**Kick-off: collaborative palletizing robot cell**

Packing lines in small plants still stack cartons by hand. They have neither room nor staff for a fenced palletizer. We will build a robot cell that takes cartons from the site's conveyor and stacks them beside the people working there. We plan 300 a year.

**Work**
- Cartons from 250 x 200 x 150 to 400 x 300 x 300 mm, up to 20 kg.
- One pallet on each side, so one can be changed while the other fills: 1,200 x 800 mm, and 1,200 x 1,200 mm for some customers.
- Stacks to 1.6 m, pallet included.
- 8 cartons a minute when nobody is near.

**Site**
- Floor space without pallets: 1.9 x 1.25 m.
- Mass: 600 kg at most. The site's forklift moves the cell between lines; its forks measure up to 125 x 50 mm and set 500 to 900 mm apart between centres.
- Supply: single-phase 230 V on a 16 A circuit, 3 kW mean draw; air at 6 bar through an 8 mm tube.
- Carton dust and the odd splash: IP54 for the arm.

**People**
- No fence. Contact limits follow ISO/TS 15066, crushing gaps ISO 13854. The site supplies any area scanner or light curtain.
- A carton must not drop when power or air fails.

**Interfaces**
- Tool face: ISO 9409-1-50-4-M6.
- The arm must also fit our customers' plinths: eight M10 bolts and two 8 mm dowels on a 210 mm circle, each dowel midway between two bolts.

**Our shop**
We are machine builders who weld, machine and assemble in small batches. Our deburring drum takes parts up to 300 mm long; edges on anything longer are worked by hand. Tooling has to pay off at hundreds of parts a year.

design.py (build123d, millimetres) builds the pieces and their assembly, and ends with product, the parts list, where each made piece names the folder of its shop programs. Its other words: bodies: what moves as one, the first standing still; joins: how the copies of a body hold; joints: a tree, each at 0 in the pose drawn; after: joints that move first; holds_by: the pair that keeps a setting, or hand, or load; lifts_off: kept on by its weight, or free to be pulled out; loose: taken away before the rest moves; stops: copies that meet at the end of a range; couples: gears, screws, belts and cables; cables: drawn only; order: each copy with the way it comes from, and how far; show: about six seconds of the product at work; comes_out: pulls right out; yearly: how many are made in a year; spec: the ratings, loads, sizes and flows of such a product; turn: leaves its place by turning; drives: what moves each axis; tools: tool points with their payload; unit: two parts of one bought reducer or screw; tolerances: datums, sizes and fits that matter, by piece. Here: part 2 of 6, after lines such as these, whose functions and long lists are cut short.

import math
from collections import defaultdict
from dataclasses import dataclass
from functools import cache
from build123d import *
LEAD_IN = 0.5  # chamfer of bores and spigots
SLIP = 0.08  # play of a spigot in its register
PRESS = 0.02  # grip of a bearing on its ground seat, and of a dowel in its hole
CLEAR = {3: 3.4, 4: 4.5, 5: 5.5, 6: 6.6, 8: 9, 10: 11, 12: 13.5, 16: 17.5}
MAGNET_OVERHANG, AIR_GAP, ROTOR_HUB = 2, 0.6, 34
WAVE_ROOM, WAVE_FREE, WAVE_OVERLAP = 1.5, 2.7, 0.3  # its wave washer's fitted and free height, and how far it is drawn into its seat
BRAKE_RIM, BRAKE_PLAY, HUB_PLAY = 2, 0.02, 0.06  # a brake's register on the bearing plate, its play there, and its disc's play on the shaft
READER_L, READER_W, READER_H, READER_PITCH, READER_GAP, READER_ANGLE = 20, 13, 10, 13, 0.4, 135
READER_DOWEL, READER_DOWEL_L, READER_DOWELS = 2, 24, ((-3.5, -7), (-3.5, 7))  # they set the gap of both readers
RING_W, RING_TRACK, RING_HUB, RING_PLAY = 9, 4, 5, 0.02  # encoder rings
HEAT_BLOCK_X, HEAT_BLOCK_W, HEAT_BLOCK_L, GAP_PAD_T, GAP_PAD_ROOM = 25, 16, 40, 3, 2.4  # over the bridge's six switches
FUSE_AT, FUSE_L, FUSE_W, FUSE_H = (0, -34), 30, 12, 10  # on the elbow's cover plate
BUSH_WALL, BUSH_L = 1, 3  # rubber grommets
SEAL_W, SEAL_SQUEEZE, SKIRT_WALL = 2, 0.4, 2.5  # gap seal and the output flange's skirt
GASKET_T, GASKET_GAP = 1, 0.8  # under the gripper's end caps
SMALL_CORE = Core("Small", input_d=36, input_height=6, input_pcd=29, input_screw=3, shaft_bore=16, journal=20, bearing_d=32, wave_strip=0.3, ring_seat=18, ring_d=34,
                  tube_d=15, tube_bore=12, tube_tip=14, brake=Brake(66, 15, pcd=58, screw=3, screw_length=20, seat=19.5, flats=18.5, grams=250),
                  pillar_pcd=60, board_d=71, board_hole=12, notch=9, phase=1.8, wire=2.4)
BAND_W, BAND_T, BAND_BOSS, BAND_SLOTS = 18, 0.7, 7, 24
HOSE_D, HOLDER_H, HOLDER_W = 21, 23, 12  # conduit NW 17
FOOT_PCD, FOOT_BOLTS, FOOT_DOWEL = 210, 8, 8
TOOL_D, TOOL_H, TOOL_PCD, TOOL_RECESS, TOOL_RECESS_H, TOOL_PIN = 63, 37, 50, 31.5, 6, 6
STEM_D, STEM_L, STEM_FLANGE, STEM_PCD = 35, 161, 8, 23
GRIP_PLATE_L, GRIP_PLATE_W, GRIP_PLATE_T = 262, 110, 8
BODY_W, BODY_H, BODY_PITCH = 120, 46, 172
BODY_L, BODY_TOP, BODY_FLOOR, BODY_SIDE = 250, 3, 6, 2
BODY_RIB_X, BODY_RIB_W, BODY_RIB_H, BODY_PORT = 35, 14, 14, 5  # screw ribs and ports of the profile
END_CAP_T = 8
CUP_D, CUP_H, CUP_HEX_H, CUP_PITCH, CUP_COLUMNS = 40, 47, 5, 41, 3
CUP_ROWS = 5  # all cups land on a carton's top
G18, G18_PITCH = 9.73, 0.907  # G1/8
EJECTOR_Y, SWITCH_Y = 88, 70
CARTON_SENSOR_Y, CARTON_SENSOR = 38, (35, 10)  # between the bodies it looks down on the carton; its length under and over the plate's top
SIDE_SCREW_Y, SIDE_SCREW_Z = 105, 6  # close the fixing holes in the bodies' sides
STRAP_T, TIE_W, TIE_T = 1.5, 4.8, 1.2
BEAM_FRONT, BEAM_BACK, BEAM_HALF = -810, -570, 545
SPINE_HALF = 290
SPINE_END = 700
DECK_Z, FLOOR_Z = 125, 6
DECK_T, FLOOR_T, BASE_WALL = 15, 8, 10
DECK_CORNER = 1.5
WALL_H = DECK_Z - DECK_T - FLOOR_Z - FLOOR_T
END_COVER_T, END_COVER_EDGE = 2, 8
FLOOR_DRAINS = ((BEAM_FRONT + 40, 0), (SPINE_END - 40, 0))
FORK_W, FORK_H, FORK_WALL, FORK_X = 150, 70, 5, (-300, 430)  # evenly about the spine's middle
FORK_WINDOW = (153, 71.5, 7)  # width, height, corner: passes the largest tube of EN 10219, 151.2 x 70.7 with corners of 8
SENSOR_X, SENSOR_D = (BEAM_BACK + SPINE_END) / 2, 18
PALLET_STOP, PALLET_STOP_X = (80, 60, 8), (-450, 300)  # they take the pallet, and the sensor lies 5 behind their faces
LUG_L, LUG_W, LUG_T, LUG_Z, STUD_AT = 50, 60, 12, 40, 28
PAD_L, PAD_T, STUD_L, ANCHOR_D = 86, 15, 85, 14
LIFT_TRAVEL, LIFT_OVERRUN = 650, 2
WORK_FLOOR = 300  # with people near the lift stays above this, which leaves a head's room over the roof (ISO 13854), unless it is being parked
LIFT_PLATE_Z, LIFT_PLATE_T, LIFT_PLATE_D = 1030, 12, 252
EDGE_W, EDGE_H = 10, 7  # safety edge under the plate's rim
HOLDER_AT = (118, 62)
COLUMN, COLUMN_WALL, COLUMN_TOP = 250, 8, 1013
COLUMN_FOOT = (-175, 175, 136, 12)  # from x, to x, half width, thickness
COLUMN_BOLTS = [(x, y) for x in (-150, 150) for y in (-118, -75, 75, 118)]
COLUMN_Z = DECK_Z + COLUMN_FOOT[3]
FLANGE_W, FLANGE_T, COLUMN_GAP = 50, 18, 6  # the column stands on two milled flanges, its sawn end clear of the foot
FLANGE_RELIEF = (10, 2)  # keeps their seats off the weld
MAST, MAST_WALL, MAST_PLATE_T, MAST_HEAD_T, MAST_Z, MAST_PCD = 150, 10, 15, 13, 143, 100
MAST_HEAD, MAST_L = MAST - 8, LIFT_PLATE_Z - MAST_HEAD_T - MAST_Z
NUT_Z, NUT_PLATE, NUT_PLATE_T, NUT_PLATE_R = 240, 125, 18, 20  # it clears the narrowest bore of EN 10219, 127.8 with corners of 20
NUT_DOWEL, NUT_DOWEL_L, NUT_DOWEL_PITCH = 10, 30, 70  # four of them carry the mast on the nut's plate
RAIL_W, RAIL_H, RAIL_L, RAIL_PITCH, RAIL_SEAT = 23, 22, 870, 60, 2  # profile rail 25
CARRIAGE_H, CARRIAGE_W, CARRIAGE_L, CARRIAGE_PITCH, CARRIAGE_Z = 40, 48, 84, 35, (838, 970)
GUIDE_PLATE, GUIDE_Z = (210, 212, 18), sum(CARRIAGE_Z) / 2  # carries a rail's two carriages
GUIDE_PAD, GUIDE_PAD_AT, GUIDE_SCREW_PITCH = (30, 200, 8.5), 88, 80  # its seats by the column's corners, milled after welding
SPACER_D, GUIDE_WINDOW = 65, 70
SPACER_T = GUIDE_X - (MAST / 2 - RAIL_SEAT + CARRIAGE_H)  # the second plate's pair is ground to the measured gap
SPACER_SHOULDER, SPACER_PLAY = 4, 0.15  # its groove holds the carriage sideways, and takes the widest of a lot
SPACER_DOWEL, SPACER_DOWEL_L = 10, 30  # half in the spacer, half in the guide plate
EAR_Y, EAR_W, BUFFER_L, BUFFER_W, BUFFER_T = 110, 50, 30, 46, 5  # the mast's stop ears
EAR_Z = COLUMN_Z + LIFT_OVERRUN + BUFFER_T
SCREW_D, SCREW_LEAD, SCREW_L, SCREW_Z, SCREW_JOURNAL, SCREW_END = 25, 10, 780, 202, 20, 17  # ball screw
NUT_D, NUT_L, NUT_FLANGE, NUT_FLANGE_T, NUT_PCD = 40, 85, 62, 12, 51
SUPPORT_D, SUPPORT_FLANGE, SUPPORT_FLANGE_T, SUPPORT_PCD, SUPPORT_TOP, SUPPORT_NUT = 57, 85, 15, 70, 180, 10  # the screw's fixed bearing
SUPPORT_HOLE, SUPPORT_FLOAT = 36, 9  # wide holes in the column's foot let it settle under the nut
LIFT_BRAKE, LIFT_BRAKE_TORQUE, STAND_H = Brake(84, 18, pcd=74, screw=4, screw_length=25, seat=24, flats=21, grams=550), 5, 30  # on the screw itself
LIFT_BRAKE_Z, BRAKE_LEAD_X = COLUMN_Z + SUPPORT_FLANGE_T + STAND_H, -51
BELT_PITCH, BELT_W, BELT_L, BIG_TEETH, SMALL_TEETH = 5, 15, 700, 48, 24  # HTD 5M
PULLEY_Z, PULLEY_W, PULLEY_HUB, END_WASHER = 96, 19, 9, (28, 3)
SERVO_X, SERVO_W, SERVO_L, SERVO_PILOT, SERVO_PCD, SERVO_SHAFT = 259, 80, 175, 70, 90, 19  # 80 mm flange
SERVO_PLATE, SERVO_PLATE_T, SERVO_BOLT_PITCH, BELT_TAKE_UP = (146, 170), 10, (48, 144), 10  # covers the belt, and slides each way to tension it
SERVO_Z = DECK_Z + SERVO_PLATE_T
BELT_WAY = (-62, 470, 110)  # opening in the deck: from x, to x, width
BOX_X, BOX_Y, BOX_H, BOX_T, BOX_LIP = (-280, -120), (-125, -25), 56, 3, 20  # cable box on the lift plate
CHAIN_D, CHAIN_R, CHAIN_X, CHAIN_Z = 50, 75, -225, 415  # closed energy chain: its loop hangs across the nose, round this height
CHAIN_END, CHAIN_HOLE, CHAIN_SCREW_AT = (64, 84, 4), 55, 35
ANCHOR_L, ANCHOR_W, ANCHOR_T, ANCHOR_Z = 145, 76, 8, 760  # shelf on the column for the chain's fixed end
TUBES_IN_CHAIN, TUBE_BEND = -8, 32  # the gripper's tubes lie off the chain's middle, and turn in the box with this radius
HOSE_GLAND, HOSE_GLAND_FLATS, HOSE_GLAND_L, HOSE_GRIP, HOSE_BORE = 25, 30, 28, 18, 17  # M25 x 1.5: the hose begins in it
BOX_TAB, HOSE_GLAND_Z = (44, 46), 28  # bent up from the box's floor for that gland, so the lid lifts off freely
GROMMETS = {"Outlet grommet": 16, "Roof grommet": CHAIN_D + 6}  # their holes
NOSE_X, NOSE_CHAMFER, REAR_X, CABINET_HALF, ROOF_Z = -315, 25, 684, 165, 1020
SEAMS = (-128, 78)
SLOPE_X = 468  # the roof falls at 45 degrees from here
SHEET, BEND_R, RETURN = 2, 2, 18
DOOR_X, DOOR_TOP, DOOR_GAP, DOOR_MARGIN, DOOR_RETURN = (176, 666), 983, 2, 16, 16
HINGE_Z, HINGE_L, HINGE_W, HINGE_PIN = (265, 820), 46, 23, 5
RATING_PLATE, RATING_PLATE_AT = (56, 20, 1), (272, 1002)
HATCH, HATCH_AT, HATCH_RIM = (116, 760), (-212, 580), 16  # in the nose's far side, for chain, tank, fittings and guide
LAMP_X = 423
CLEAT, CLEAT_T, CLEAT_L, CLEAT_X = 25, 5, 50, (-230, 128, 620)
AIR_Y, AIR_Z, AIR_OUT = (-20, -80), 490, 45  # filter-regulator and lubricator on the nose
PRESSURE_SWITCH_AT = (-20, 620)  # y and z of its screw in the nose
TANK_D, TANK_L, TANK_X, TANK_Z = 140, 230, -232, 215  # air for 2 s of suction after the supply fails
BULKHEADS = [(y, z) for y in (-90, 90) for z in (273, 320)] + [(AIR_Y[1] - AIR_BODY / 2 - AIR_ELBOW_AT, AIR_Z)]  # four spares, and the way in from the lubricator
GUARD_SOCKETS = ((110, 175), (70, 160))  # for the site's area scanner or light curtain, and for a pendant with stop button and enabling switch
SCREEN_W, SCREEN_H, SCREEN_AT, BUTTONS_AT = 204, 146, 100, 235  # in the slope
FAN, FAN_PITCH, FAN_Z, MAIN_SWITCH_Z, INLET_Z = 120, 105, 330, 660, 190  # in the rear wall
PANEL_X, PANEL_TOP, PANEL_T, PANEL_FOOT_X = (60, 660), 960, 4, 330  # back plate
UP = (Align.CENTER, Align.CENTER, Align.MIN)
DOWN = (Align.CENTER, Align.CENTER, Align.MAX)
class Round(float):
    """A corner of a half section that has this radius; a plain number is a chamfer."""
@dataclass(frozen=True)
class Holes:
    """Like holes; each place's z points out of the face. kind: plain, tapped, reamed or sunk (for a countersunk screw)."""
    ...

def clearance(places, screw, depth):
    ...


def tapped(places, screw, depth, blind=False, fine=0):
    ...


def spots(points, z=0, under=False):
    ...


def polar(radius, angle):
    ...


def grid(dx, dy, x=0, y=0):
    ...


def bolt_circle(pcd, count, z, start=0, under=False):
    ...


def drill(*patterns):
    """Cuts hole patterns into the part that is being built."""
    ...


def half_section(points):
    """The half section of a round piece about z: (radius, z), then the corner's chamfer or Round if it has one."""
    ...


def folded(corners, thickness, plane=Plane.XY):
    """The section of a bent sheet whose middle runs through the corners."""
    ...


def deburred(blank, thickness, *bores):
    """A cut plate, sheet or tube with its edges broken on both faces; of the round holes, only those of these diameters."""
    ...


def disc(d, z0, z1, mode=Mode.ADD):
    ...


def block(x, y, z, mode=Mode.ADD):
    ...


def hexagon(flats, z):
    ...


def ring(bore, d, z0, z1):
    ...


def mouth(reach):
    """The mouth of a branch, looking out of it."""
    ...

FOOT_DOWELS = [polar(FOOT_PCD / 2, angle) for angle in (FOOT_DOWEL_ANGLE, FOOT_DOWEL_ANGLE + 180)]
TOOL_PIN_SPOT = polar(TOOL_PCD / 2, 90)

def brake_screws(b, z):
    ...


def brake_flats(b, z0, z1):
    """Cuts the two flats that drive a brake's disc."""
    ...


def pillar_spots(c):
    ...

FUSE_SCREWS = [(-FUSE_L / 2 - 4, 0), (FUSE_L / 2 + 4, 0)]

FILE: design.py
def motor_rotor(m):
    outer = m.gap_d / 2 - AIR_GAP
    with BuildPart() as rotor:
        disc(2 * outer, -MAGNET_OVERHANG, m.stack + MAGNET_OVERHANG)
        Hole(m.bore / 2)
        with PolarLocations(outer, m.poles):
            Box(outer - m.bore / 2, 0.6, 4 * m.stack, mode=Mode.SUBTRACT)  # between the magnets
    return rotor.part


def bearing_ring(bore, d, width, outer):
    with BuildPart() as part:
        if outer:
            disc(d, 0, width)
            chamfer(part.edges().filter_by(GeomType.CIRCLE), 0.3)
        for share, edge in ((0.32, 0), (0.75, 0.3 * width)):
            disc(bore + share * (d - bore) + 0.1 * outer, edge - 0.03 * outer, width - edge + 0.03 * outer, Mode.SUBTRACT if outer else Mode.ADD)
        Hole(bore / 2)
    return part.part


def reader_place(c):
    return Rot(0, 0, READER_ANGLE) * Pos(c.ring_d / 2 + READER_GAP + READER_W / 2, 0)


def reader_screws(c, z):
    return [reader_place(c) * Pos(1, y, z) for y in (-READER_PITCH / 2, READER_PITCH / 2)]


def brake_holes(c):
    return tapped(spots(pillar_spots(c), c.brake.h) + reader_screws(c, c.brake.h), 3, 6.5, blind=True)


def reader_dowels(c, z):
    return [reader_place(c) * at for at in spots(READER_DOWELS, z)]


def joint_brake(c):
    dowels = Holes(reader_dowels(c, c.brake.h), READER_DOWEL - PRESS / 2, READER_DOWEL_L - 2 * READER_H + 1, blind=True)
    return brake_body(c.brake, brake_holes(c), dowels)


def brake_body(b, *more):
    """more: holes for what it carries."""
    with BuildPart() as body:
        disc(b.d - BRAKE_PLAY, 0, b.h)
        chamfer(body.edges().sort_by(Axis.Z)[-1], 0.5)
        disc(b.d, 2.5, 6.5, Mode.SUBTRACT)  # the disc runs between flange and armature
        with Locations(*brake_screws(b, 2.5)):
            Cylinder(b.screw / 2 + 1.8, 4, align=UP)  # spacer sleeves
        Hole(b.seat / 2 + 4)
        drill(clearance(brake_screws(b, b.h), b.screw, b.h), *more)
    return body.part


def brake_disc(b):
    with BuildPart() as rotor:
        disc(b.pcd - b.screw - 6, 2.6, 6.4)
        disc(b.seat + 6, 0, 11)
        with BuildSketch():
            Circle(b.seat / 2)
            Rectangle(b.flats, 2 * b.seat, mode=Mode.INTERSECT)
        extrude(amount=11, mode=Mode.SUBTRACT)
    return rotor.part


def make_encoder_reader():
    with BuildPart() as reader:
        Box(READER_W, READER_L, READER_H, align=UP)
        fillet(reader.edges().filter_by(Axis.Z), 1.5)
        drill(clearance(spots([(1, -READER_PITCH / 2), (1, READER_PITCH / 2)], READER_H), 3, READER_H),
              Holes(spots(READER_DOWELS, READER_H), READER_DOWEL + 0.04, READER_H))
    return reader.part


def ring_set_screw(seat):
    return tapped([Pos(0, 0, (RING_TRACK + RING_W) / 2) * mouth(seat / 2 + RING_HUB)], 3, RING_HUB)


def encoder_ring(c, seat):
    with BuildPart() as part:
        disc(c.ring_d, 0, RING_TRACK)
        disc(seat + 2 * RING_HUB, 0, RING_W)
        Hole(seat / 2)
        chamfer(part.edges().group_by(Axis.Z)[0].sort_by(SortBy.RADIUS)[0], 0.3)
        drill(ring_set_screw(seat))
    return part.part


def make_gap_pad():
    with BuildPart() as pad:
        Box(HEAT_BLOCK_W, HEAT_BLOCK_L, GAP_PAD_T, align=DOWN)
    return pad.part


def make_wrist_fuse():
    with BuildPart() as holder:
        Box(FUSE_L, FUSE_W, FUSE_H - 2, align=UP)
        Box(FUSE_L + 16, FUSE_W, 2, align=UP)
        Box(11, 4, FUSE_H, align=UP)  # the blade fuse's head
        drill(clearance(spots(FUSE_SCREWS, 2), 3, 2))
    return holder.part


def wave_washer(c):
    r, rise = c.bearing_d / 2 - 0.2, WAVE_ROOM + WAVE_OVERLAP - c.wave_strip
    lower = [(r * u, rise * (1 + 4 * u ** 3 - 3 * u) / 2) for u in (i / 10 for i in range(-11, 12))]
    upper = [(x, z + c.wave_strip) for x, z in lower]
    with BuildPart() as washer:
        with BuildSketch(Plane.XZ):
            with BuildLine():
                for edge in (lower, upper):
                    Spline(*edge)
                for end in (0, -1):
                    Line(lower[end], upper[end])
            make_face()
        extrude(amount=r + 1, both=True)
        add(ring(c.bearing_d - 5, 2 * r, -1, 2 * WAVE_ROOM), mode=Mode.INTERSECT)
    return washer.part


def gap_seal(j):
    return ring(j.reducer.flange_d, j.drum, -SEAL_SQUEEZE, SEAL_W)


def grommet(hole, flange):
    with BuildPart() as part:
        disc(hole, -BUSH_L, 0)
        disc(flange, 0, 1.5)
        Hole(hole / 2 - BUSH_WALL)
    return part.part


def cable_grommet(c):
    return grommet(c.tube_bore, c.tube_tip)


def pillar(length):
    with BuildPart() as part:
        extrude(hexagon(5.5, 0), length)
        disc(3, -6, 0)
        disc(3, length - 7, length, Mode.SUBTRACT)
    return part.part


# ================================================================ hose and its clamps
def band_boss(tube):
    return tapped([mouth(tube / 2 + BAND_BOSS)], 6, BAND_BOSS - 1.5)


def band_clamp(tube):
    """Worm-drive band round z; the boss for the hose holder looks along +x."""
    r = tube / 2
    with BuildPart() as clamp:
        disc(tube + 2 * BAND_T, -BAND_W / 2, BAND_W / 2)
        with PolarLocations(r, BAND_SLOTS, start_angle=-170, angular_range=100):  # the worm's rack
            Box(4, 1.6, BAND_W / 2, mode=Mode.SUBTRACT)
        block((r - 2, r + BAND_BOSS), (-7, 7), (-7, 7))
        with Locations(Rot(0, 0, -60) * Pos(r + 4, 0) * Rot(90, 0, 0)):  # worm housing and its screw
            Cylinder(4.5, 16)
            Cylinder(3, 28)
        Hole(r)
        drill(band_boss(tube))
    return clamp.part


def make_hose_holder():
    with BuildPart() as holder:
        with Locations(Pos(0, 0, HOLDER_H) * Rot(0, 90, 0)):
            Cylinder(HOSE_D / 2 + 4, HOLDER_W)
        block((-HOLDER_W / 2 + 1, HOLDER_W / 2 - 1), (-4, 4), (HOLDER_H, HOLDER_H + HOSE_D / 2 + 12))  # latch
        disc(HOLDER_W - 1, 0, HOLDER_H)
        disc(6, -5, 0)
        with Locations(Pos(0, 0, HOLDER_H) * Rot(0, 90, 0)):
            Hole(HOSE_D / 2 + 0.1)
    return holder.part


# ================================================================ gripper; its bodies run along y
def stem_section():
    r = STEM_D / 2
    return half_section([(0, -STEM_L), (r, -STEM_L, LEAD_IN), (r, -STEM_FLANGE, Round(2)), (TOOL_D / 2, -STEM_FLANGE, LEAD_IN), (TOOL_D / 2, 0, LEAD_IN),
                         ((TOOL_RECESS - SLIP) / 2, 0), ((TOOL_RECESS - SLIP) / 2, TOOL_RECESS_H - 2, LEAD_IN), (0, TOOL_RECESS_H - 2)])


STEM_HOLES = {"flange": clearance(bolt_circle(TOOL_PCD, 4, 0, 45), 6, STEM_FLANGE),
              "pin": Holes(spots([TOOL_PIN_SPOT]), TOOL_PIN - PRESS, STEM_FLANGE, "reamed"),
              "plate": tapped(bolt_circle(STEM_PCD, 4, -STEM_L, under=True), 5, 13, blind=True)}


def make_gripper_stem():
    with BuildPart() as stem:
        revolve(stem_section(), Axis.Z)
        drill(*STEM_HOLES.values())
    return stem.part


BODY_SCREWS = grid(2 * BODY_RIB_X, GRIP_PLATE_W - 30)
BODY_PORTS = grid(BODY_W - 2 * BODY_PORT, BODY_H - 2 * BODY_PORT, y=-BODY_H / 2)  # x, z
CUP_SPOTS = [((i - (CUP_COLUMNS - 1) / 2) * CUP_PITCH, (k - (CUP_ROWS - 1) / 2) * CUP_PITCH) for i in range(CUP_COLUMNS) for k in range(CUP_ROWS)]
EJECTOR_SPOTS = [(BODY_RIB_X, -EJECTOR_Y), (BODY_RIB_X, EJECTOR_Y)]
SWITCH_SPOT, BLOW_OFF_SPOT = (-BODY_RIB_X, -SWITCH_Y), (-BODY_RIB_X, SWITCH_Y)


def make_gripper_plate():
    with BuildPart() as plate:
        with BuildSketch():
            RectangleRounded(GRIP_PLATE_L, GRIP_PLATE_W, 8)
            for x in (-BODY_PITCH / 2, BODY_PITCH / 2):
                with Locations((x, 0)):
                    RectangleRounded(2 * BODY_RIB_X - 10, GRIP_PLATE_W - 56, 10, mode=Mode.SUBTRACT)
        extrude(amount=GRIP_PLATE_T)
        drill(*GRIP_PLATE_HOLES)
    return plate.part


CARTON_SENSOR_PLACE = Pos(0, CARTON_SENSOR_Y, GRIP_PLATE_T)
GRIP_PLATE_HOLES = [clearance(bolt_circle(STEM_PCD, 4, GRIP_PLATE_T)
                              + spots([(x + side * BODY_PITCH / 2, y) for side in (-1, 1) for x, y in BODY_SCREWS], GRIP_PLATE_T), 5, GRIP_PLATE_T),
                    tapped([CARTON_SENSOR_PLACE], 12, GRIP_PLATE_T, fine=1)]


def body_profile():
    """The extruded vacuum chamber, as (x, z): its outline with a groove in each side, and its hollow."""
    w, inner, port = BODY_W / 2, BODY_W / 2 - BODY_SIDE - 2, BODY_W / 2 - 2 * BODY_PORT
    outline = [(w - 2, 0), (w, -2), (w, -2 * BODY_PORT - 3), (w - 2, -2 * BODY_PORT - 5), (w - 2, -BODY_H + 2 * BODY_PORT + 5),
               (w, -BODY_H + 2 * BODY_PORT + 3), (w, -BODY_H + 2), (w - 2, -BODY_H)]
    rib_in, rib_out = BODY_RIB_X - BODY_RIB_W / 2, BODY_RIB_X + BODY_RIB_W / 2
    hollow = [(rib_in, -BODY_TOP), (rib_in, -BODY_RIB_H), (rib_out, -BODY_RIB_H), (rib_out, -BODY_TOP), (port, -BODY_TOP), (port, -2 * BODY_PORT),
              (inner, -2 * BODY_PORT), (inner, -BODY_H + 2 * BODY_PORT), (port, -BODY_H + 2 * BODY_PORT), (port, -BODY_H + BODY_FLOOR)]
    return [half + [(-x, z) for x, z in reversed(half)] for half in (outline, hollow)]


BODY_ENDS = [Pos(0, side * BODY_L / 2, 0) * Rot(-90 * side, 0, 0) * Rot(0, 0, 90 + 90 * side) for side in (-1, 1)]  # x across, y up, z outward
BODY_HOLES = {"cups": tapped(spots(CUP_SPOTS, -BODY_H, under=True), G18, BODY_FLOOR, fine=G18_PITCH),
              "ports": tapped(spots([*EJECTOR_SPOTS, SWITCH_SPOT, BLOW_OFF_SPOT]), G18, BODY_RIB_H, fine=G18_PITCH),
              "plate": tapped(spots(BODY_SCREWS), 5, 9, blind=True),
              "sides": tapped([Rot(0, 0, turn) * Pos(0, y, z) * mouth(BODY_W / 2) for turn in (0, 180)
                               for y, z in grid(2 * SIDE_SCREW_Y, BODY_H - 2 * SIDE_SCREW_Z, y=-BODY_H / 2)], 3, 7, blind=True),
              "ends": tapped([end * at for end in BODY_ENDS for at in spots(BODY_PORTS)], 4, 9, blind=True)}


def make_gripper_body():
    outline, hollow = body_profile()
    with BuildPart() as body:
        with BuildSketch(Plane.XZ):
            Polygon(*outline, align=None)
            Polygon(*hollow, align=None, mode=Mode.SUBTRACT)
        extrude(amount=BODY_L / 2, both=True)
        drill(*BODY_HOLES.values())
    return body.part


END_CAP_HOLES = [clearance(spots(BODY_PORTS, END_CAP_T), 4, END_CAP_T)]
END_CAP_BORE = (7.6, 3)  # counterbores: diameter, depth


def make_gripper_end_cap():
    with BuildPart() as cap:
        with BuildSketch(), Locations((0, -BODY_H / 2)):
            RectangleRounded(BODY_W, BODY_H, 3)
        extrude(amount=END_CAP_T)
        drill(*END_CAP_HOLES, Holes(END_CAP_HOLES[0].places, *END_CAP_BORE, blind=True))
    return cap.part


def make_gripper_gasket():
    with BuildPart() as gasket:
        with BuildSketch():
            with Locations((0, -BODY_H / 2)):
                RectangleRounded(BODY_W, BODY_H, 3)
                RectangleRounded(BODY_W - 4 * BODY_PORT - 4, BODY_H - 2 * BODY_FLOOR - 2, 3, mode=Mode.SUBTRACT)
            with Locations(*BODY_PORTS):
                Circle(CLEAR[4] / 2, mode=Mode.SUBTRACT)
        extrude(amount=GASKET_T)
    return gasket.part


def make_suction_cup():
    r, neck, low = CUP_D / 2, -CUP_HEX_H, -CUP_HEX_H - CUP_H
    outside = [(9, neck), (9, neck - 5), (r - 2, neck - 11), (r - 2, neck - 13), (12, neck - 19), (r - 1, neck - 25), (r - 1, neck - 27),
               (12, neck - 34), (r, low + 3), (r, low)]
    inside = [(r - 1.5, low), (9.5, neck - 34), (r - 3.5, neck - 26), (9.5, neck - 19), (r - 4.5, neck - 12), (4, neck - 7), (4, neck)]
    with BuildPart() as cup:
        revolve(half_section(outside + inside), Axis.Z)
    return cup.part


def make_suction_cup_fitting():
    with BuildPart() as fitting:
        extrude(hexagon(14, -CUP_HEX_H), CUP_HEX_H)
        disc(G18, 0, BODY_FLOOR)
        disc(8, -CUP_HEX_H - 7, -CUP_HEX_H)
        Hole(2)
    return fitting.part


def make_vacuum_ejector():
    with BuildPart() as ejector:
        disc(G18, -8, 0)
        extrude(hexagon(16, 0), 6)
        disc(15, 6, 20)
        disc(11, 20, 25)  # release ring of the push-in inlet
        with Locations(Pos(0, 0, 13) * Rot(0, -90, 0)):
            Cylinder(5, 22, align=UP)  # silencer
            Cylinder(2.5, 22, align=UP, mode=Mode.SUBTRACT)
        disc(4, -8, 20, Mode.SUBTRACT)
        disc(6, 15, 25, Mode.SUBTRACT)
    return ejector.part


def make_vacuum_switch():
    with BuildPart() as switch:
        disc(G18, -8, 0)
        extrude(hexagon(14, 0), 5)
        disc(16, 5, 18)
        disc(8, 18, 23)
        disc(3, -8, 3, Mode.SUBTRACT)
    return switch.part


def make_blow_off_valve():
    with BuildPart() as valve:
        disc(G18, -8, 0)
        extrude(hexagon(14, 0), 8)
        disc(10, 8, 23)
        disc(2.5, -8, 23, Mode.SUBTRACT)
        disc(4, 15, 23, Mode.SUBTRACT)
    return valve.part


HOSE_AT_STEM = (STEM_D + HOSE_D) / 2


def hose_strap(width, inside=0, thickness=STRAP_T):
    """Round stem and hose; inside is what it lies on."""
    with BuildPart() as strap:
        with BuildSketch():
            for grow, mode in ((inside + thickness, Mode.ADD), (inside, Mode.SUBTRACT)):
                lean = math.degrees(math.acos((STEM_D - HOSE_D) / 2 / HOSE_AT_STEM))
                big, small = polar(STEM_D / 2 + grow, lean), polar(HOSE_D / 2 + grow, lean)
                Circle(STEM_D / 2 + grow, mode=mode)
                with Locations((HOSE_AT_STEM, 0)):
                    Circle(HOSE_D / 2 + grow, mode=mode)
                Polygon((big[0], -big[1]), (HOSE_AT_STEM + small[0], -small[1]), (HOSE_AT_STEM + small[0], small[1]), big, align=None, mode=mode)
        extrude(amount=-width)
    return strap.part


# ================================================================ base: a welded box of plates, each drawn flat on z = 0
def base_outline():
    half = [(BEAM_FRONT, -BEAM_HALF), (BEAM_BACK, -BEAM_HALF), (BEAM_BACK, -SPINE_HALF), (SPINE_END, -SPINE_HALF)]
    with BuildSketch() as outline:
        Polygon(*half, *[(x, -y) for x, y in reversed(half)], align=None)
    return outline.sketch


PANEL_FOOT_SCREWS = [(x, COLUMN / 2 - 22) for x in (PANEL_FOOT_X + 30, PANEL_X[1] - 30)]
SERVO_BOLTS = grid(*SERVO_BOLT_PITCH, x=SERVO_X)
TANK_SCREWS = [(TANK_X - 30 * side, side * (TANK_L / 2 + 11)) for side in (-1, 1)]
DECK_HOLES = [tapped(spots(COLUMN_BOLTS, DECK_T), 12, DECK_T), tapped(spots(PANEL_FOOT_SCREWS + SERVO_BOLTS + TANK_SCREWS, DECK_T), 6, DECK_T)]


def deck_blank():
    with BuildPart() as deck:
        with BuildSketch() as outline:
            add(base_outline())
            fillet(outline.vertices(), DECK_CORNER)
            with Locations((sum(BELT_WAY[:2]) / 2, 0)):  # for the belt, the hand that changes it, and the pallet sensors' leads
                RectangleRounded(BELT_WAY[1] - BELT_WAY[0], BELT_WAY[2], 20, mode=Mode.SUBTRACT)
        extrude(amount=DECK_T)
        drill(*DECK_HOLES)
    return deck.part


def make_deck_plate():
    return deburred(deck_blank(), DECK_T)


def floor_blank():
    with BuildPart() as floor:
        with BuildSketch():
            add(base_outline())
            with Locations(*FLOOR_DRAINS):  # let the wash out before coating
                Circle(5, mode=Mode.SUBTRACT)
        extrude(amount=FLOOR_T)
    return floor.part


def make_floor_plate():
    return deburred(floor_blank(), FLOOR_T)


def base_wall(length, windows=(), holes=()):
    with BuildPart() as wall:
        with BuildSketch():
            Rectangle(length, WALL_H, align=(Align.MIN, Align.CENTER))
            for x in windows:
                with Locations((x, (FORK_WINDOW[1] - FORK_H) / 2)):  # the pocket lies on the window's sill
                    RectangleRounded(*FORK_WINDOW, mode=Mode.SUBTRACT)
        extrude(amount=BASE_WALL)
        drill(*holes)
    return wall.part


BEAM_W = BEAM_BACK - BEAM_FRONT
BEAM_FRONT_WALL = (2 * BEAM_HALF,)
BEAM_BACK_WALL = (BEAM_HALF - SPINE_HALF + BASE_WALL,)
END_COVER_SCREWS = grid(BEAM_W - 2 * BASE_WALL - 2 * END_COVER_EDGE, WALL_H - 2 * END_COVER_EDGE, x=BEAM_W / 2 - BASE_WALL)
BEAM_END_WALL = (BEAM_W - 2 * BASE_WALL, (), [tapped(spots(END_COVER_SCREWS, BASE_WALL), 5, BASE_WALL)])
SPINE_WALL = (SPINE_END - BEAM_BACK, [x - BEAM_BACK for x in FORK_X], [tapped(spots([(SENSOR_X - BEAM_BACK, 0)], BASE_WALL), SENSOR_D, BASE_WALL, fine=1)])
SPINE_END_WALL = (2 * (SPINE_HALF - BASE_WALL),)


def make_beam_end_cover():
    with BuildPart() as cover:
        with BuildSketch():
            with Locations((BEAM_W / 2 - BASE_WALL, 0)):
                RectangleRounded(BEAM_W - 4, DECK_Z - FLOOR_Z - 4, 2)
            with Locations(*END_COVER_SCREWS):
                Circle(CLEAR[5] / 2, mode=Mode.SUBTRACT)
        extrude(amount=END_COVER_T)
    return cover.part


def box_section(w, h, wall):
    with BuildSketch() as section:
        RectangleRounded(w, h, 2 * wall)
        RectangleRounded(w - 2 * wall, h - 2 * wall, wall, mode=Mode.SUBTRACT)
    return section.sketch


def make_fork_pocket():
    with BuildPart() as pocket:
        extrude(box_section(FORK_W, FORK_H, FORK_WALL), SPINE_HALF, both=True)
    return deburred(pocket.part, FORK_WALL)


def tab_outline(length, width=LUG_W):
    """A tab that grows from x = 0, with its outer corners rounded."""
    with BuildSketch() as outline:
        Rectangle(length, width, align=(Align.MIN, Align.CENTER))
        fillet(outline.vertices().group_by(Axis.X)[-1], 8)
    return outline.sketch


def make_pallet_stop():
    with BuildPart() as stop:
        with BuildSketch():
            RectangleRounded(*PALLET_STOP[:2], 8)
        extrude(amount=PALLET_STOP[2])
    return stop.part


def make_levelling_lug():
    with BuildPart() as lug:
        extrude(tab_outline(LUG_L), LUG_T)
        drill(clearance(spots([(STUD_AT, 0)], LUG_T), 16, LUG_T))
    return lug.part


PAD_HOLES = [tapped(spots([(STUD_AT - 4, 0)], PAD_T), 16, PAD_T), Holes(spots([(PAD_L - 22, 0)], PAD_T), ANCHOR_D, PAD_T)]


def make_floor_pad():
    with BuildPart() as pad:
        extrude(tab_outline(PAD_L), PAD_T)
        drill(*PAD_HOLES)
    return pad.part


CLEAT_HOLES = [tapped([Pos(0, 0, CLEAT - 9) * Rot(90, 0, 0)], 5, CLEAT_T)]


def make_cabinet_cleat():
    with BuildPart() as cleat:
        with BuildSketch(Plane.YZ):
            Polygon((0, 0), (CLEAT, 0), (CLEAT, CLEAT_T), (CLEAT_T, CLEAT_T), (CLEAT_T, CLEAT), (0, CLEAT), align=None)
        extrude(amount=CLEAT_L / 2, both=True)
        drill(*CLEAT_HOLES)
    return cleat.part


# ================================================================ lift
def sides(half, z, x=0):
    """Places on the -y and +y faces of a column; their y is up and their z outward."""
    return [Rot(0, 0, turn) * Pos(x, -half, z) * Rot(90, 0, 0) for turn in (0, 180)]


def guide_sides(half, z, x=0):
    """The same on the +x and -x faces, where the rails run."""
    return [Rot(0, 0, 90) * at for at in sides(half, z, x)]


STOP_Z = EAR_Z + MAST_PLATE_T + BUFFER_T + LIFT_TRAVEL + LIFT_OVERRUN + 8
GREASE_Z = 450  # with the mast raised, a lance reaches the screw here
REFERENCE = sides(COLUMN / 2, EAR_Z + WORK_FLOOR - 8)[0]  # a sensor sees the mast's ear as soon as it sinks under the work floor
PANEL_SCREW_X, PANEL_SCREW_Z = PANEL_X[0] + 25, (260, 590, 920)
CARRIAGE_SCREWS = grid(CARRIAGE_PITCH, CARRIAGE_PITCH)
SPACER_SPOTS = [(0, z - GUIDE_Z) for z in CARRIAGE_Z]
PAD_SPOTS = [(-GUIDE_PAD_AT, 0), (GUIDE_PAD_AT, 0)]
PAD_SCREWS = [(0, k * GUIDE_SCREW_PITCH) for k in (-1, 0, 1)]
GUIDE_SCREWS = [(x, y) for x, _ in PAD_SPOTS for _, y in PAD_SCREWS]
GUIDE_WALLS = guide_sides(COLUMN / 2, GUIDE_Z - COLUMN_Z)
COLUMN_HOLES = {"guide": clearance([wall * at for wall in GUIDE_WALLS for at in spots(GUIDE_SCREWS)], 8, COLUMN_WALL),
                "stops": Holes(sides(COLUMN / 2, STOP_Z - COLUMN_Z), 16.5, COLUMN_WALL),
                "grease": Holes(guide_sides(COLUMN / 2, GREASE_Z - COLUMN_Z)[:1], 20, COLUMN_WALL),
                "reference": tapped([Pos(0, 0, -COLUMN_Z) * REFERENCE], 12, COLUMN_WALL, fine=1),
                "panel": tapped([sides(COLUMN / 2, z - COLUMN_Z, -PANEL_SCREW_X)[1] for z in PANEL_SCREW_Z], 6, COLUMN_WALL)}


def make_lift_column():
    with BuildPart() as column:
        extrude(Pos(0, 0, COLUMN_GAP) * box_section(COLUMN, COLUMN, COLUMN_WALL), COLUMN_TOP - COLUMN_Z - COLUMN_GAP)
        drill(*COLUMN_HOLES.values(), Holes([wall * at for wall in GUIDE_WALLS for at in spots(SPACER_SPOTS)], GUIDE_WINDOW, COLUMN_WALL))
    return column.part


GUIDE_PAD_HOLES = tapped(spots(PAD_SCREWS, GUIDE_PAD[2]), 8, GUIDE_PAD[2])

def make_guide_pad():
    with BuildPart() as pad:
        Box(*GUIDE_PAD, align=UP)
        drill(GUIDE_PAD_HOLES)
    return pad.part


GUIDE_PLATE_HOLES = {"column": clearance(spots(GUIDE_SCREWS, GUIDE_PLATE[2]), 8, GUIDE_PLATE[2]),
                     "spacers": Holes(spots(SPACER_SPOTS, GUIDE_PLATE[2]), SPACER_DOWEL - PRESS, GUIDE_PLATE[2], "reamed"),
                     "carriages": clearance([Pos(*spot) * at for spot in SPACER_SPOTS for at in spots(CARRIAGE_SCREWS, GUIDE_PLATE[2])], 6, GUIDE_PLATE[2])}


def make_guide_plate():
    with BuildPart() as plate:
        with BuildSketch():
            RectangleRounded(*GUIDE_PLATE[:2], 10)
        extrude(amount=GUIDE_PLATE[2])
        drill(*GUIDE_PLATE_HOLES.values())
    return plate.part


SPACER_GROOVE = CARRIAGE_W + SPACER_PLAY
SPACER_HOLES = {"carriage's screws": clearance(spots(CARRIAGE_SCREWS, SPACER_T), 6, SPACER_T),
                "dowel": Holes(spots([(0, 0)], SPACER_T), SPACER_DOWEL - PRESS, SPACER_T, "reamed")}


def make_carriage_spacer():
    with BuildPart() as spacer:
        disc(SPACER_D, -SPACER_SHOULDER, SPACER_T)
        Box(SPACER_GROOVE, 2 * SPACER_D, SPACER_SHOULDER, align=DOWN, mode=Mode.SUBTRACT)
        drill(*SPACER_HOLES.values())
    return spacer.part


CHAIN_SCREWS = [(0, -CHAIN_SCREW_AT), (0, CHAIN_SCREW_AT)]
CHAIN_ON_ANCHOR = Pos(-CHAIN_X - COLUMN / 2, 0, ANCHOR_T) * Rot(0, 0, 90)
ANCHOR_HOLES = tapped([CHAIN_ON_ANCHOR * at for at in spots(CHAIN_SCREWS)], 5, ANCHOR_T)


def make_chain_anchor():
    with BuildPart() as anchor:
        extrude(tab_outline(ANCHOR_L, ANCHOR_W), ANCHOR_T)
        drill(ANCHOR_HOLES, Holes([CHAIN_ON_ANCHOR], CHAIN_HOLE, ANCHOR_T))
    return anchor.part


def make_chain_end():
    with BuildPart() as end:
        with BuildSketch():
            RectangleRounded(*CHAIN_END[:2], 6)
        extrude(amount=CHAIN_END[2])
        disc(CHAIN_HOLE - 1, -BOX_T - LIFT_PLATE_T, 0)
        Hole(CHAIN_D / 2 + 0.1)
        with Locations((2.5 - CHAIN_END[0] / 2, 0, 0)), GridLocations(1, 9, 1, 4):  # the comb that tubes and leads are tied to
            Box(5, 5, 16, align=UP)
        drill(clearance(spots(CHAIN_SCREWS, CHAIN_END[2]), 5, CHAIN_END[2]))
    return end.part


SUPPORT_SCREWS = [polar(SUPPORT_PCD / 2, 45 + 90 * i) for i in range(4)]
FLANGE_PLACES = [Rot(0, 0, turn) * Pos(COLUMN / 2, 0) for turn in (0, 180)]
FLANGE_HOLES = {"deck": clearance(spots([(x - COLUMN / 2, y) for x, y in COLUMN_BOLTS if x > 0], FLANGE_T), 12, FLANGE_T),
                "foot": clearance(spots([(FLANGE_W / 2, 0)], FLANGE_T), 6, FLANGE_T)}
COLUMN_FOOT_HOLES = {"deck": clearance(spots(COLUMN_BOLTS, COLUMN_FOOT[3]), 12, COLUMN_FOOT[3]),
                     "flanges": tapped([at * Pos(FLANGE_W / 2, 0, COLUMN_FOOT[3]) for at in FLANGE_PLACES], 6, COLUMN_FOOT[3]),
                     "support and brake's lead": Holes(spots([*SUPPORT_SCREWS, (BRAKE_LEAD_X, 0)], COLUMN_FOOT[3]), SUPPORT_FLOAT, COLUMN_FOOT[3])}


def make_column_flange():
    with BuildPart() as flange:
        Box(FLANGE_W, 2 * COLUMN_FOOT[2], FLANGE_T, align=(Align.MIN, Align.CENTER, Align.MIN))
        Box(FLANGE_RELIEF[0], 2 * COLUMN_FOOT[2], FLANGE_RELIEF[1], align=(Align.MIN, Align.CENTER, Align.MIN), mode=Mode.SUBTRACT)
        drill(*FLANGE_HOLES.values())
    return flange.part


def make_column_foot():
    """Faced on both sides and never welded: column and screw support stand on the same plane."""
    x0, x1, half, t = COLUMN_FOOT
    with BuildPart() as foot:
        with BuildSketch():
            with Locations(((x0 + x1) / 2, 0)):
                RectangleRounded(x1 - x0, 2 * half, 10)
            Circle(SUPPORT_HOLE / 2, mode=Mode.SUBTRACT)
        extrude(amount=t)
        drill(*COLUMN_FOOT_HOLES.values())
    return foot.part


def brake_stand_section():
    bore = SUPPORT_D / 2 + 0.025
    return half_section([(bore, 0, LEAD_IN), (SUPPORT_FLANGE / 2, 0, LEAD_IN), (SUPPORT_FLANGE / 2, STAND_H, LEAD_IN), (bore, STAND_H, LEAD_IN)])


STAND_HOLES = {"support": tapped(spots(SUPPORT_SCREWS, under=True), 6, 14, blind=True),
               "brake": tapped(brake_screws(LIFT_BRAKE, STAND_H), LIFT_BRAKE.screw, 9, blind=True)}


def make_brake_stand():
    with BuildPart() as stand:
        revolve(brake_stand_section(), Axis.Z)
        drill(*STAND_HOLES.values())
    return stand.part


SERVO_PLATE_HOLES = [tapped(bolt_circle(SERVO_PCD, 4, SERVO_PLATE_T, 45), 6, SERVO_PLATE_T)]


def make_servo_plate():
    with BuildPart() as plate:
        with BuildSketch():
            RectangleRounded(*SERVO_PLATE, 8)
            Circle(SERVO_PILOT / 2 + 0.25, mode=Mode.SUBTRACT)
            with Locations(*grid(*SERVO_BOLT_PITCH)):
                SlotCenterToCenter(2 * BELT_TAKE_UP, 7.5, mode=Mode.SUBTRACT)
        extrude(amount=SERVO_PLATE_T)
        drill(*SERVO_PLATE_HOLES)
    return plate.part


RAIL_HOLES = [(0, RAIL_PITCH * (i - 7)) for i in range(15)]
RAIL_PLACES = guide_sides(MAST / 2 - RAIL_SEAT, RAIL_L / 2 + 1)
MAST_HOLES = tapped([side * at for side in RAIL_PLACES for at in spots(RAIL_HOLES)], 6, MAST_WALL - RAIL_SEAT)


def nut_dowel_places(half, z):
    return [at for side in (-1, 1) for at in guide_sides(half, z + NUT_PLATE_T / 2, side * NUT_DOWEL_PITCH / 2)]


MAST_DOWELS = Holes(nut_dowel_places(MAST / 2, NUT_Z - MAST_Z), NUT_DOWEL - PRESS, MAST_WALL, "reamed")
NUT_PLATE_DOWELS = Holes(nut_dowel_places(NUT_PLATE / 2, 0), NUT_DOWEL - PRESS, NUT_DOWEL_L - (MAST - NUT_PLATE) / 2 + 1.5, "reamed", blind=True)


def make_lift_mast():
    with BuildPart() as mast:
        extrude(box_section(MAST, MAST, MAST_WALL), MAST_L)
        with Locations(*RAIL_PLACES):  # milled seats of the rails
            Box(RAIL_W + 0.2, 2 * MAST_L, RAIL_SEAT, align=UP, mode=Mode.SUBTRACT)
        drill(MAST_HOLES, MAST_DOWELS)
    return mast.part


NUT_SCREWS = [polar(NUT_PCD / 2, angle) for angle in (0, 45, 135, 180, 225, 315)]
NUT_PLATE_HOLES = tapped(spots(NUT_SCREWS, under=True), 6, NUT_PLATE_T)


def make_nut_plate():
    with BuildPart() as plate:
        with BuildSketch():
            RectangleRounded(NUT_PLATE, NUT_PLATE, NUT_PLATE_R)
            Circle(NUT_D / 2 + 0.25, mode=Mode.SUBTRACT)
        extrude(amount=NUT_PLATE_T)
        drill(NUT_PLATE_HOLES, NUT_PLATE_DOWELS)
    return plate.part


def make_stop_ear():
    with BuildPart() as ear:
        extrude(tab_outline(EAR_Y - MAST / 2, EAR_W), MAST_PLATE_T)
    return ear.part


MAST_HEAD_HOLES = [tapped(bolt_circle(MAST_PCD, 8, MAST_HEAD_T), 10, MAST_HEAD_T)]


def make_mast_head():
    with BuildPart() as head:
        with BuildSketch():
            RectangleRounded(MAST_HEAD, MAST_HEAD, 20)
            Circle(20, mode=Mode.SUBTRACT)  # vents the mast while it is welded and coated
        extrude(amount=MAST_HEAD_T)
        drill(*MAST_HEAD_HOLES)
    return head.part


BOX_MID = (sum(BOX_X) / 2, sum(BOX_Y) / 2)
BOX_L, BOX_W = BOX_X[1] - BOX_X[0], BOX_Y[1] - BOX_Y[0]
BOX_SCREW, EDGE_LEAD_AT, CONNECTOR_AT, CONNECTOR_L, CONNECTOR_EAR = (45, -28), (20, -32), (34, 25), 28, 3.6
CHAIN_IN_BOX = Pos(CHAIN_X - BOX_MID[0], 0, BOX_T)
BOX_SCREWS = [BOX_SCREW, *[(CHAIN_X - BOX_MID[0] + x, y) for x, y in CHAIN_SCREWS]]
CONNECTOR_SCREWS = [(-CONNECTOR_L / 2 - 5, 0), (CONNECTOR_L / 2 + 5, 0)]
LIFT_PLATE_HOLES = {"mast": clearance(bolt_circle(MAST_PCD, 8, LIFT_PLATE_T), 10, LIFT_PLATE_T),
                    "foot": tapped(bolt_circle(FOOT_PCD, FOOT_BOLTS, LIFT_PLATE_T), 10, LIFT_PLATE_T),
                    "dowels": Holes(spots(FOOT_DOWELS, LIFT_PLATE_T), FOOT_DOWEL - PRESS, LIFT_PLATE_T, "reamed"),
                    "holder": tapped(spots([HOLDER_AT], LIFT_PLATE_T), 6, LIFT_PLATE_T),
                    "box": tapped(spots([(BOX_MID[0] + x, BOX_MID[1] + y) for x, y in BOX_SCREWS], LIFT_PLATE_T), 5, LIFT_PLATE_T),
                    "safety edge's lead": Holes([Pos(*BOX_MID, LIFT_PLATE_T) * Pos(*EDGE_LEAD_AT)], 10, LIFT_PLATE_T)}


def lift_plate_outline():
    with BuildSketch() as outline:
        Circle(LIFT_PLATE_D / 2)
        with Locations((BOX_X[0] / 2 - 20, BOX_MID[1])):
            RectangleRounded(-BOX_X[0] - 40, BOX_W, 6)
        with Locations(HOLDER_AT):
            Circle(18)
    return outline.sketch


def lift_plate_blank():
    with BuildPart() as plate:
        extrude(lift_plate_outline(), LIFT_PLATE_T)
        drill(*LIFT_PLATE_HOLES.values(), Holes(spots([(CHAIN_X, BOX_MID[1])], LIFT_PLATE_T), CHAIN_HOLE, LIFT_PLATE_T))
    return plate.part


def make_lift_plate():
    return deburred(lift_plate_blank(), LIFT_PLATE_T, CHAIN_HOLE)


def make_safety_edge():
    with BuildPart() as edge:
        with BuildSketch():
            add(lift_plate_outline())
            Circle(LIFT_PLATE_D / 2 - EDGE_W, mode=Mode.SUBTRACT)
            with Locations((BOX_X[0] + EDGE_W, BOX_MID[1])):
                Rectangle(-BOX_X[0] - 60, BOX_W - 2 * EDGE_W, align=(Align.MIN, Align.CENTER), mode=Mode.SUBTRACT)
            with Locations(Pos(*BOX_MID) * Pos(*EDGE_LEAD_AT)):  # its lead is potted in here
                Rectangle(20, 20)
        extrude(amount=-EDGE_H)
    return edge.part


BOX_LID_SCREWS = grid(BOX_L - BOX_LIP - 4, BOX_W - 40)
BOX_SOCKET = Pos(-BOX_L / 2, 0, BOX_H / 2) * Rot(0, -90, 0)  # on the end wall; x up
BOX_SOCKET_SCREWS = [(0, -33), (0, 33)]
BOX_OUTLET = Pos(BOX_L / 2, -50 - BOX_MID[1], 20) * Rot(0, 90, 0)
BOX_TAB_X = CHAIN_X + TUBES_IN_CHAIN - BOX_MID[0]
BOX_HOSE_PORT = Pos(BOX_TAB_X, BOX_W / 2, HOSE_GLAND_Z) * Rot(-90, 0, 0)
BOX_HOLES = [tapped(spots(BOX_LID_SCREWS, BOX_H - BOX_T), 3, BOX_T), tapped([BOX_SOCKET * at for at in spots(BOX_SOCKET_SCREWS)], 3, BOX_T),
             tapped([Pos(*CONNECTOR_AT) * at for at in spots(CONNECTOR_SCREWS, BOX_T)], 3, BOX_T)]


def make_cable_box():
    x, y, low, high = (BOX_L - BOX_T) / 2, (BOX_W - BOX_T) / 2, BOX_T / 2, BOX_H - 1.5 * BOX_T
    with BuildPart() as box:
        extrude(folded([(BOX_LIP - x, high), (-x, high), (-x, low), (x, low), (x, high), (x - BOX_LIP, high)], BOX_T, Plane.XZ), BOX_W / 2 - 2 * BOX_T, both=True)
        extrude(folded([(0, low), (y, low), (y, BOX_TAB[1])], BOX_T, Plane.YZ.offset(BOX_TAB_X)), BOX_TAB[0] / 2, both=True)
        drill(*BOX_HOLES, clearance(spots(BOX_SCREWS, BOX_T), 5, BOX_T), Holes([CHAIN_IN_BOX], CHAIN_HOLE, BOX_T), Holes([BOX_HOSE_PORT], HOSE_GLAND + 0.3, BOX_T),
              Holes(spots([EDGE_LEAD_AT], BOX_T), SMALL_CORE.tube_bore, BOX_T), Holes([BOX_OUTLET], GROMMETS["Outlet grommet"], BOX_T), Holes([BOX_SOCKET], 20, BOX_T))
    return box.part


def make_cable_box_lid():
    y, high = (BOX_W - BOX_T) / 2, BOX_H - BOX_T / 2
    with BuildPart() as lid:
        extrude(folded([(-y, 0.5), (-y, high), (y, high), (y, 0.5)], BOX_T, Plane.YZ), BOX_L / 2, both=True)
        with Locations((BOX_TAB_X, y)):  # open below, round the box's tab
            Box(BOX_TAB[0] + 1, 2 * BOX_T, BOX_TAB[1] + 0.5, align=UP, mode=Mode.SUBTRACT)
        drill(clearance(spots(BOX_LID_SCREWS, BOX_H), 3, BOX_T))
    return lid.part


def edge_grommet(name):
    return grommet(GROMMETS[name], GROMMETS[name] + 6)


def make_hose_gland():
    with BuildPart() as part:
        add(gland(HOSE_GLAND, HOSE_GLAND_FLATS, HOSE_GLAND_L, HOSE_BORE))
        disc(HOSE_D + 0.2, HOSE_GLAND_L - HOSE_GRIP, HOSE_GLAND_L, Mode.SUBTRACT)
    return part.part


def make_arm_connector():
    """Socket and plug, mated."""
    with BuildPart() as connector:
        Box(CONNECTOR_L, 22, 22, align=UP)
        Box(CONNECTOR_L + 18, 10, CONNECTOR_EAR, align=UP)
        block((-0.5, 0.5), (-11, 11), (20, 22), Mode.SUBTRACT)
        drill(clearance(spots(CONNECTOR_SCREWS, CONNECTOR_EAR), 3, CONNECTOR_EAR))
    return connector.part


def make_service_socket():
    with BuildPart() as socket:
        with BuildSketch():
            RectangleRounded(30, 76, 4)
        extrude(amount=3)
        with BuildSketch():
            RectangleRounded(24, 54, 3)
        extrude(amount=7)  # its closed flap
        disc(19, -14, 0)
        drill(clearance(spots(BOX_SOCKET_SCREWS, 3), 3, 3))
    return socket.part


def make_profile_rail():
    with BuildPart() as rail:
        with BuildSketch(Plane.XZ):
            half = [(RAIL_W / 2, 0), (RAIL_W / 2, 6), (RAIL_W / 2 - 3.2, 9), (RAIL_W / 2 - 3.2, 13), (RAIL_W / 2, 16), (RAIL_W / 2, RAIL_H - 2), (RAIL_W / 2 - 2, RAIL_H)]
            Polygon(*half, *[(-x, z) for x, z in reversed(half)], align=None)
        extrude(amount=RAIL_L / 2, both=True)
        drill(Holes(spots(RAIL_HOLES, RAIL_H), 7, RAIL_H), Holes(spots(RAIL_HOLES, RAIL_H), 11, 9, blind=True))
    return rail.part


CARRIAGE_HOLES = tapped(spots(CARRIAGE_SCREWS, CARRIAGE_H), 6, 8, blind=True)


def make_rail_carriage():
    w = RAIL_W / 2 + 0.05
    with BuildPart() as carriage:
        block((-CARRIAGE_W / 2, CARRIAGE_W / 2), (-29, 29), (5.5, CARRIAGE_H))
        block((1 - CARRIAGE_W / 2, CARRIAGE_W / 2 - 1), (-CARRIAGE_L / 2, CARRIAGE_L / 2), (5.5, CARRIAGE_H - 2))  # end caps and wipers
        with BuildSketch(Plane.XZ):
            half = [(w, 0), (w, 6.05), (w - 3.2, 9.05), (w - 3.2, 12.95), (w, 15.95), (w, RAIL_H + 0.05)]
            Polygon(*half, *[(-x, z) for x, z in reversed(half)], align=None)
        extrude(amount=CARRIAGE_L, both=True, mode=Mode.SUBTRACT)
        drill(CARRIAGE_HOLES)
    return carriage.part


KEYS = {SCREW_END: (5, 3), SERVO_SHAFT: (6, 3.5)}  # width, and depth in the shaft: DIN 6885
KEY_L, KEY_Z = 20, PULLEY_Z + 3


def keyway(shaft, play=0):
    """A key's seat in a shaft's +x side; with play, the keyway right through a hub."""
    z0, z1 = (PULLEY_Z, PULLEY_Z + PULLEY_W + PULLEY_HUB) if play else (KEY_Z, KEY_Z + KEY_L)
    w, sink = KEYS[shaft]
    block((shaft / 2 - sink, shaft / 2 - sink + w + play), (-w / 2, w / 2), (z0, z1), Mode.SUBTRACT)


SHAFT_END_HOLE = tapped(spots([(0, 0)], PULLEY_Z, under=True), 6, 15, blind=True)


def make_ball_screw():
    with BuildPart() as screw:
        disc(SCREW_D, SCREW_Z, SCREW_Z + SCREW_L)
        disc(LIFT_BRAKE.seat - HUB_PLAY, SUPPORT_TOP, SCREW_Z)
        brake_flats(LIFT_BRAKE, SUPPORT_TOP, SCREW_Z)
        disc(SCREW_JOURNAL, COLUMN_Z - SUPPORT_NUT, SUPPORT_TOP)
        disc(SCREW_END, PULLEY_Z, COLUMN_Z)
        keyway(SCREW_END)
        drill(SHAFT_END_HOLE)
    return screw.part


def make_ball_nut():
    with BuildPart() as nut:
        with BuildSketch():
            Circle(NUT_FLANGE / 2)
            Rectangle(NUT_FLANGE, 48, mode=Mode.INTERSECT)
        extrude(amount=-NUT_FLANGE_T)
        disc(NUT_D, 0, NUT_L - NUT_FLANGE_T)
        Hole(SCREW_D / 2)
        drill(clearance(spots(NUT_SCREWS), 6, NUT_FLANGE_T))
    return nut.part


def make_screw_support():
    with BuildPart() as support:
        disc(SUPPORT_FLANGE, 0, SUPPORT_FLANGE_T)
        disc(SUPPORT_D, 0, SUPPORT_TOP - COLUMN_Z - 2)
        Hole(15.1)
        disc(38.2, 8, 30, Mode.SUBTRACT)
        drill(clearance(spots(SUPPORT_SCREWS, SUPPORT_FLANGE_T), 6, SUPPORT_FLANGE_T))
    return support.part


def make_screw_support_rings():
    """The inner rings of the paired bearings, with spacers and lock nut."""
    with BuildPart() as rings:
        disc(30, -SUPPORT_NUT, SUPPORT_TOP - COLUMN_Z)
        disc(38, 8.05, 29.95)
        Hole(SCREW_JOURNAL / 2)
    return rings.part


REFERENCE_IN, REFERENCE_OUT = COLUMN / 2 - EAR_Y - 3, 18


def barrel_sensor(inside, outside):
    """M12 x 1, with its lock nut."""
    with BuildPart() as sensor:
        disc(12, -inside, outside)
        extrude(hexagon(17, 0), 4)
    return sensor.part


def pulley_radius(teeth):
    return teeth * BELT_PITCH / 2 / math.pi - 0.57


def pulley_set_screw(shaft):
    return Pos(0, shaft / 2 + 8, PULLEY_Z + PULLEY_W + PULLEY_HUB / 2) * Rot(-90, 0, 0)


def timing_pulley(teeth, shaft):
    r, top = pulley_radius(teeth), PULLEY_Z + PULLEY_W
    with BuildPart() as pulley:
        with BuildSketch(Plane.XY.offset(PULLEY_Z)):
            Circle(r)
            with PolarLocations(r - 0.6, teeth):
                Circle(1.55, mode=Mode.SUBTRACT)
        extrude(amount=PULLEY_W)
        for z in (PULLEY_Z, top - 1):  # flanges: the shafts stand upright, so the belt lies on the lower ones
            disc(2 * r + 7, z, z + 1)
        disc(shaft + 16, top, top + PULLEY_HUB)
        disc(shaft, PULLEY_Z, top + PULLEY_HUB, Mode.SUBTRACT)
        keyway(shaft, 0.2)
        drill(tapped([pulley_set_screw(shaft)], 5, 8))
    return pulley.part


def make_timing_belt():
    big, small = pulley_radius(BIG_TEETH), pulley_radius(SMALL_TEETH)
    lean = math.degrees(math.acos((big - small) / SERVO_X))
    with BuildPart() as belt:
        with BuildSketch():
            for grow, mode in ((1.7, Mode.ADD), (0, Mode.SUBTRACT)):  # its back; the teeth lie in the pulleys' grooves
                a, b = polar(big + grow, lean), polar(small + grow, lean)
                Circle(big + grow, mode=mode)
                with Locations((SERVO_X, 0)):
                    Circle(small + grow, mode=mode)
                Polygon((a[0], -a[1]), (SERVO_X + b[0], -b[1]), (SERVO_X + b[0], b[1]), a, align=None, mode=mode)
        extrude(amount=BELT_W)
    return belt.part


def make_lift_servo():
    with BuildPart() as servo:
        with BuildSketch():
            RectangleRounded(SERVO_W, SERVO_W, 4)
        extrude(amount=10)
        with BuildSketch() as case:
            Rectangle(SERVO_W, SERVO_W)
            chamfer(case.vertices(), 25)
        extrude(amount=SERVO_L - 30)
        disc(SERVO_W - 10, 0, SERVO_L)  # brake and encoder
        block((SERVO_W / 2, SERVO_W / 2 + 14), (-12, 12), (SERVO_L - 75, SERVO_L - 40))  # sockets
        disc(SERVO_PILOT, -3, 0)
        disc(SERVO_SHAFT + 0.1, -3, 120, Mode.SUBTRACT)
        disc(44.2, 20, 100, Mode.SUBTRACT)
        drill(clearance(bolt_circle(SERVO_PCD, 4, 10, 45), 6, 10))
    return servo.part


def make_lift_servo_shaft():
    with BuildPart() as shaft:
        disc(SERVO_SHAFT, PULLEY_Z, SERVO_Z + 119)
        disc(44, SERVO_Z + 20.05, SERVO_Z + 99.95)
        keyway(SERVO_SHAFT)
        drill(SHAFT_END_HOLE)
    return shaft.part


def parallel_key(shaft):
    w, sink = KEYS[shaft]
    with BuildPart() as key:
        block((-sink, w - sink), (-w / 2, w / 2), (0, KEY_L))
    return key.part


def make_stop_buffer():
    with BuildPart() as buffer:
        Box(BUFFER_W, BUFFER_L, BUFFER_T, align=UP)
    return buffer.part


# ================================================================ cabinet: a welded shell, drawn where it stands
SKIN_Y = CABINET_HALF - SHEET / 2
WALL_TOP = ROOF_Z - SHEET
SLOPE_Z = ROOF_Z - (REAR_X - SLOPE_X)
MITRE = math.tan(math.radians(22.5))  # shift of a 45 degree corner for each millimetre inward
CLEAT_Z = DECK_Z + CLEAT - 9
NOSE = Pos(NOSE_X, 0, 0) * Rot(0, 0, -90) * Rot(90, 0, 0)  # on the nose: x toward the door's side, y up
REAR = Pos(REAR_X, 0, 0) * Rot(0, 0, 90) * Rot(90, 0, 0)
SLOPE = Pos(SLOPE_X, 0, ROOF_Z) * Rot(0, 45, 0) * Rot(0, 0, 90)  # x across, y uphill
NEAR, FAR = sides(CABINET_HALF, 0)
AIR_MOUNT = NOSE * Pos(-sum(AIR_Y) / 2, AIR_Z)
AIR_SCREWS = [(0, 48), (0, -38)]
BULKHEAD_PLACES = [NOSE * Pos(-y, z) for y, z in BULKHEADS]
GUARD_PLACES, MAINS_GLAND = [NOSE * Pos(-y, z) for y, z in GUARD_SOCKETS], REAR * Pos(0, INLET_Z)
CLEAT_PLACES = [[NEAR * Pos(x, CLEAT_Z), FAR * Pos(-x, CLEAT_Z)] for x in CLEAT_X]
HINGE_X = DOOR_X[0] - DOOR_GAP / 2
HINGE_SCREWS = [(HINGE_W - 7, y) for y in (-HINGE_L / 2 + 9, HINGE_L / 2 - 9)]
SCREEN = SLOPE * Pos(0, -SCREEN_AT)
SCREEN_STUDS = grid(SCREEN_W - 16, SCREEN_H - 16)
BUTTON_PLACES = [SLOPE * Pos(x, -BUTTONS_AT) for x in (110, 45, -5, -55, -105)]  # stop, start, pallet changed, brake release, parking key
MAIN_SWITCH = REAR * Pos(0, MAIN_SWITCH_Z)
LAMP = Pos(LAMP_X, 0, ROOF_Z)
FAN_MOUNT = REAR * Pos(0, FAN_Z)
FAN_SCREWS = grid(FAN_PITCH, FAN_PITCH)
PANEL_HOLE = 22.3  # IEC 60947-5-1
PRESSURE_SWITCH = NOSE * Pos(-PRESSURE_SWITCH_AT[0], PRESSURE_SWITCH_AT[1])
HATCH_PLACE = FAR * Pos(-HATCH_AT[0], HATCH_AT[1])
HATCH_SCREWS = [(side * (HATCH[0] + HATCH_RIM) / 2, k * HATCH[1] / 6.4) for side in (-1, 1) for k in (-3, -1, 1, 3)]
CLINCH_HOLE = 5.4  # self-clinching nut M4
RATING = NEAR * Pos(*RATING_PLATE_AT)
RATING_SCREWS = [(6 - RATING_PLATE[0] / 2, 0), (RATING_PLATE[0] / 2 - 6, 0)]


def nose_blank():
    x, seam, c = NOSE_X + SHEET / 2, SEAMS[0] - SHEET / 2, NOSE_CHAMFER - SHEET * (1 - MITRE) / 2
    half = [(seam, RETURN - CABINET_HALF), (seam, -SKIN_Y), (x + c, -SKIN_Y), (x, c - SKIN_Y)]
    with BuildPart() as nose:
        extrude(folded(half + [(x, -y) for x, y in reversed(half)], SHEET, Plane.XY.offset(DECK_Z)), WALL_TOP - DECK_Z, dir=(0, 0, 1))
        with BuildSketch(Plane(HATCH_PLACE)):
            RectangleRounded(*HATCH, 10)
        extrude(amount=-SHEET, mode=Mode.SUBTRACT)
        drill(clearance([*CLEAT_PLACES[0], PRESSURE_SWITCH, *[AIR_MOUNT * at for at in spots(AIR_SCREWS)]], 5, SHEET), Holes(BULKHEAD_PLACES, 14.3, SHEET),
              Holes(GUARD_PLACES, 20.3, SHEET), Holes([HATCH_PLACE * at for at in spots(HATCH_SCREWS)], CLINCH_HOLE, SHEET))
    return nose.part


def make_cabinet_nose():
    return deburred(nose_blank(), SHEET)


def hatch_blank():
    with BuildPart() as hatch:
        with BuildSketch():
            RectangleRounded(*[size + 2 * HATCH_RIM for size in HATCH], 8)
            with Locations(*HATCH_SCREWS):
                Circle(CLEAR[4] / 2, mode=Mode.SUBTRACT)
        extrude(amount=SHEET)
    return hatch.part


def make_service_hatch():
    return deburred(hatch_blank(), SHEET)
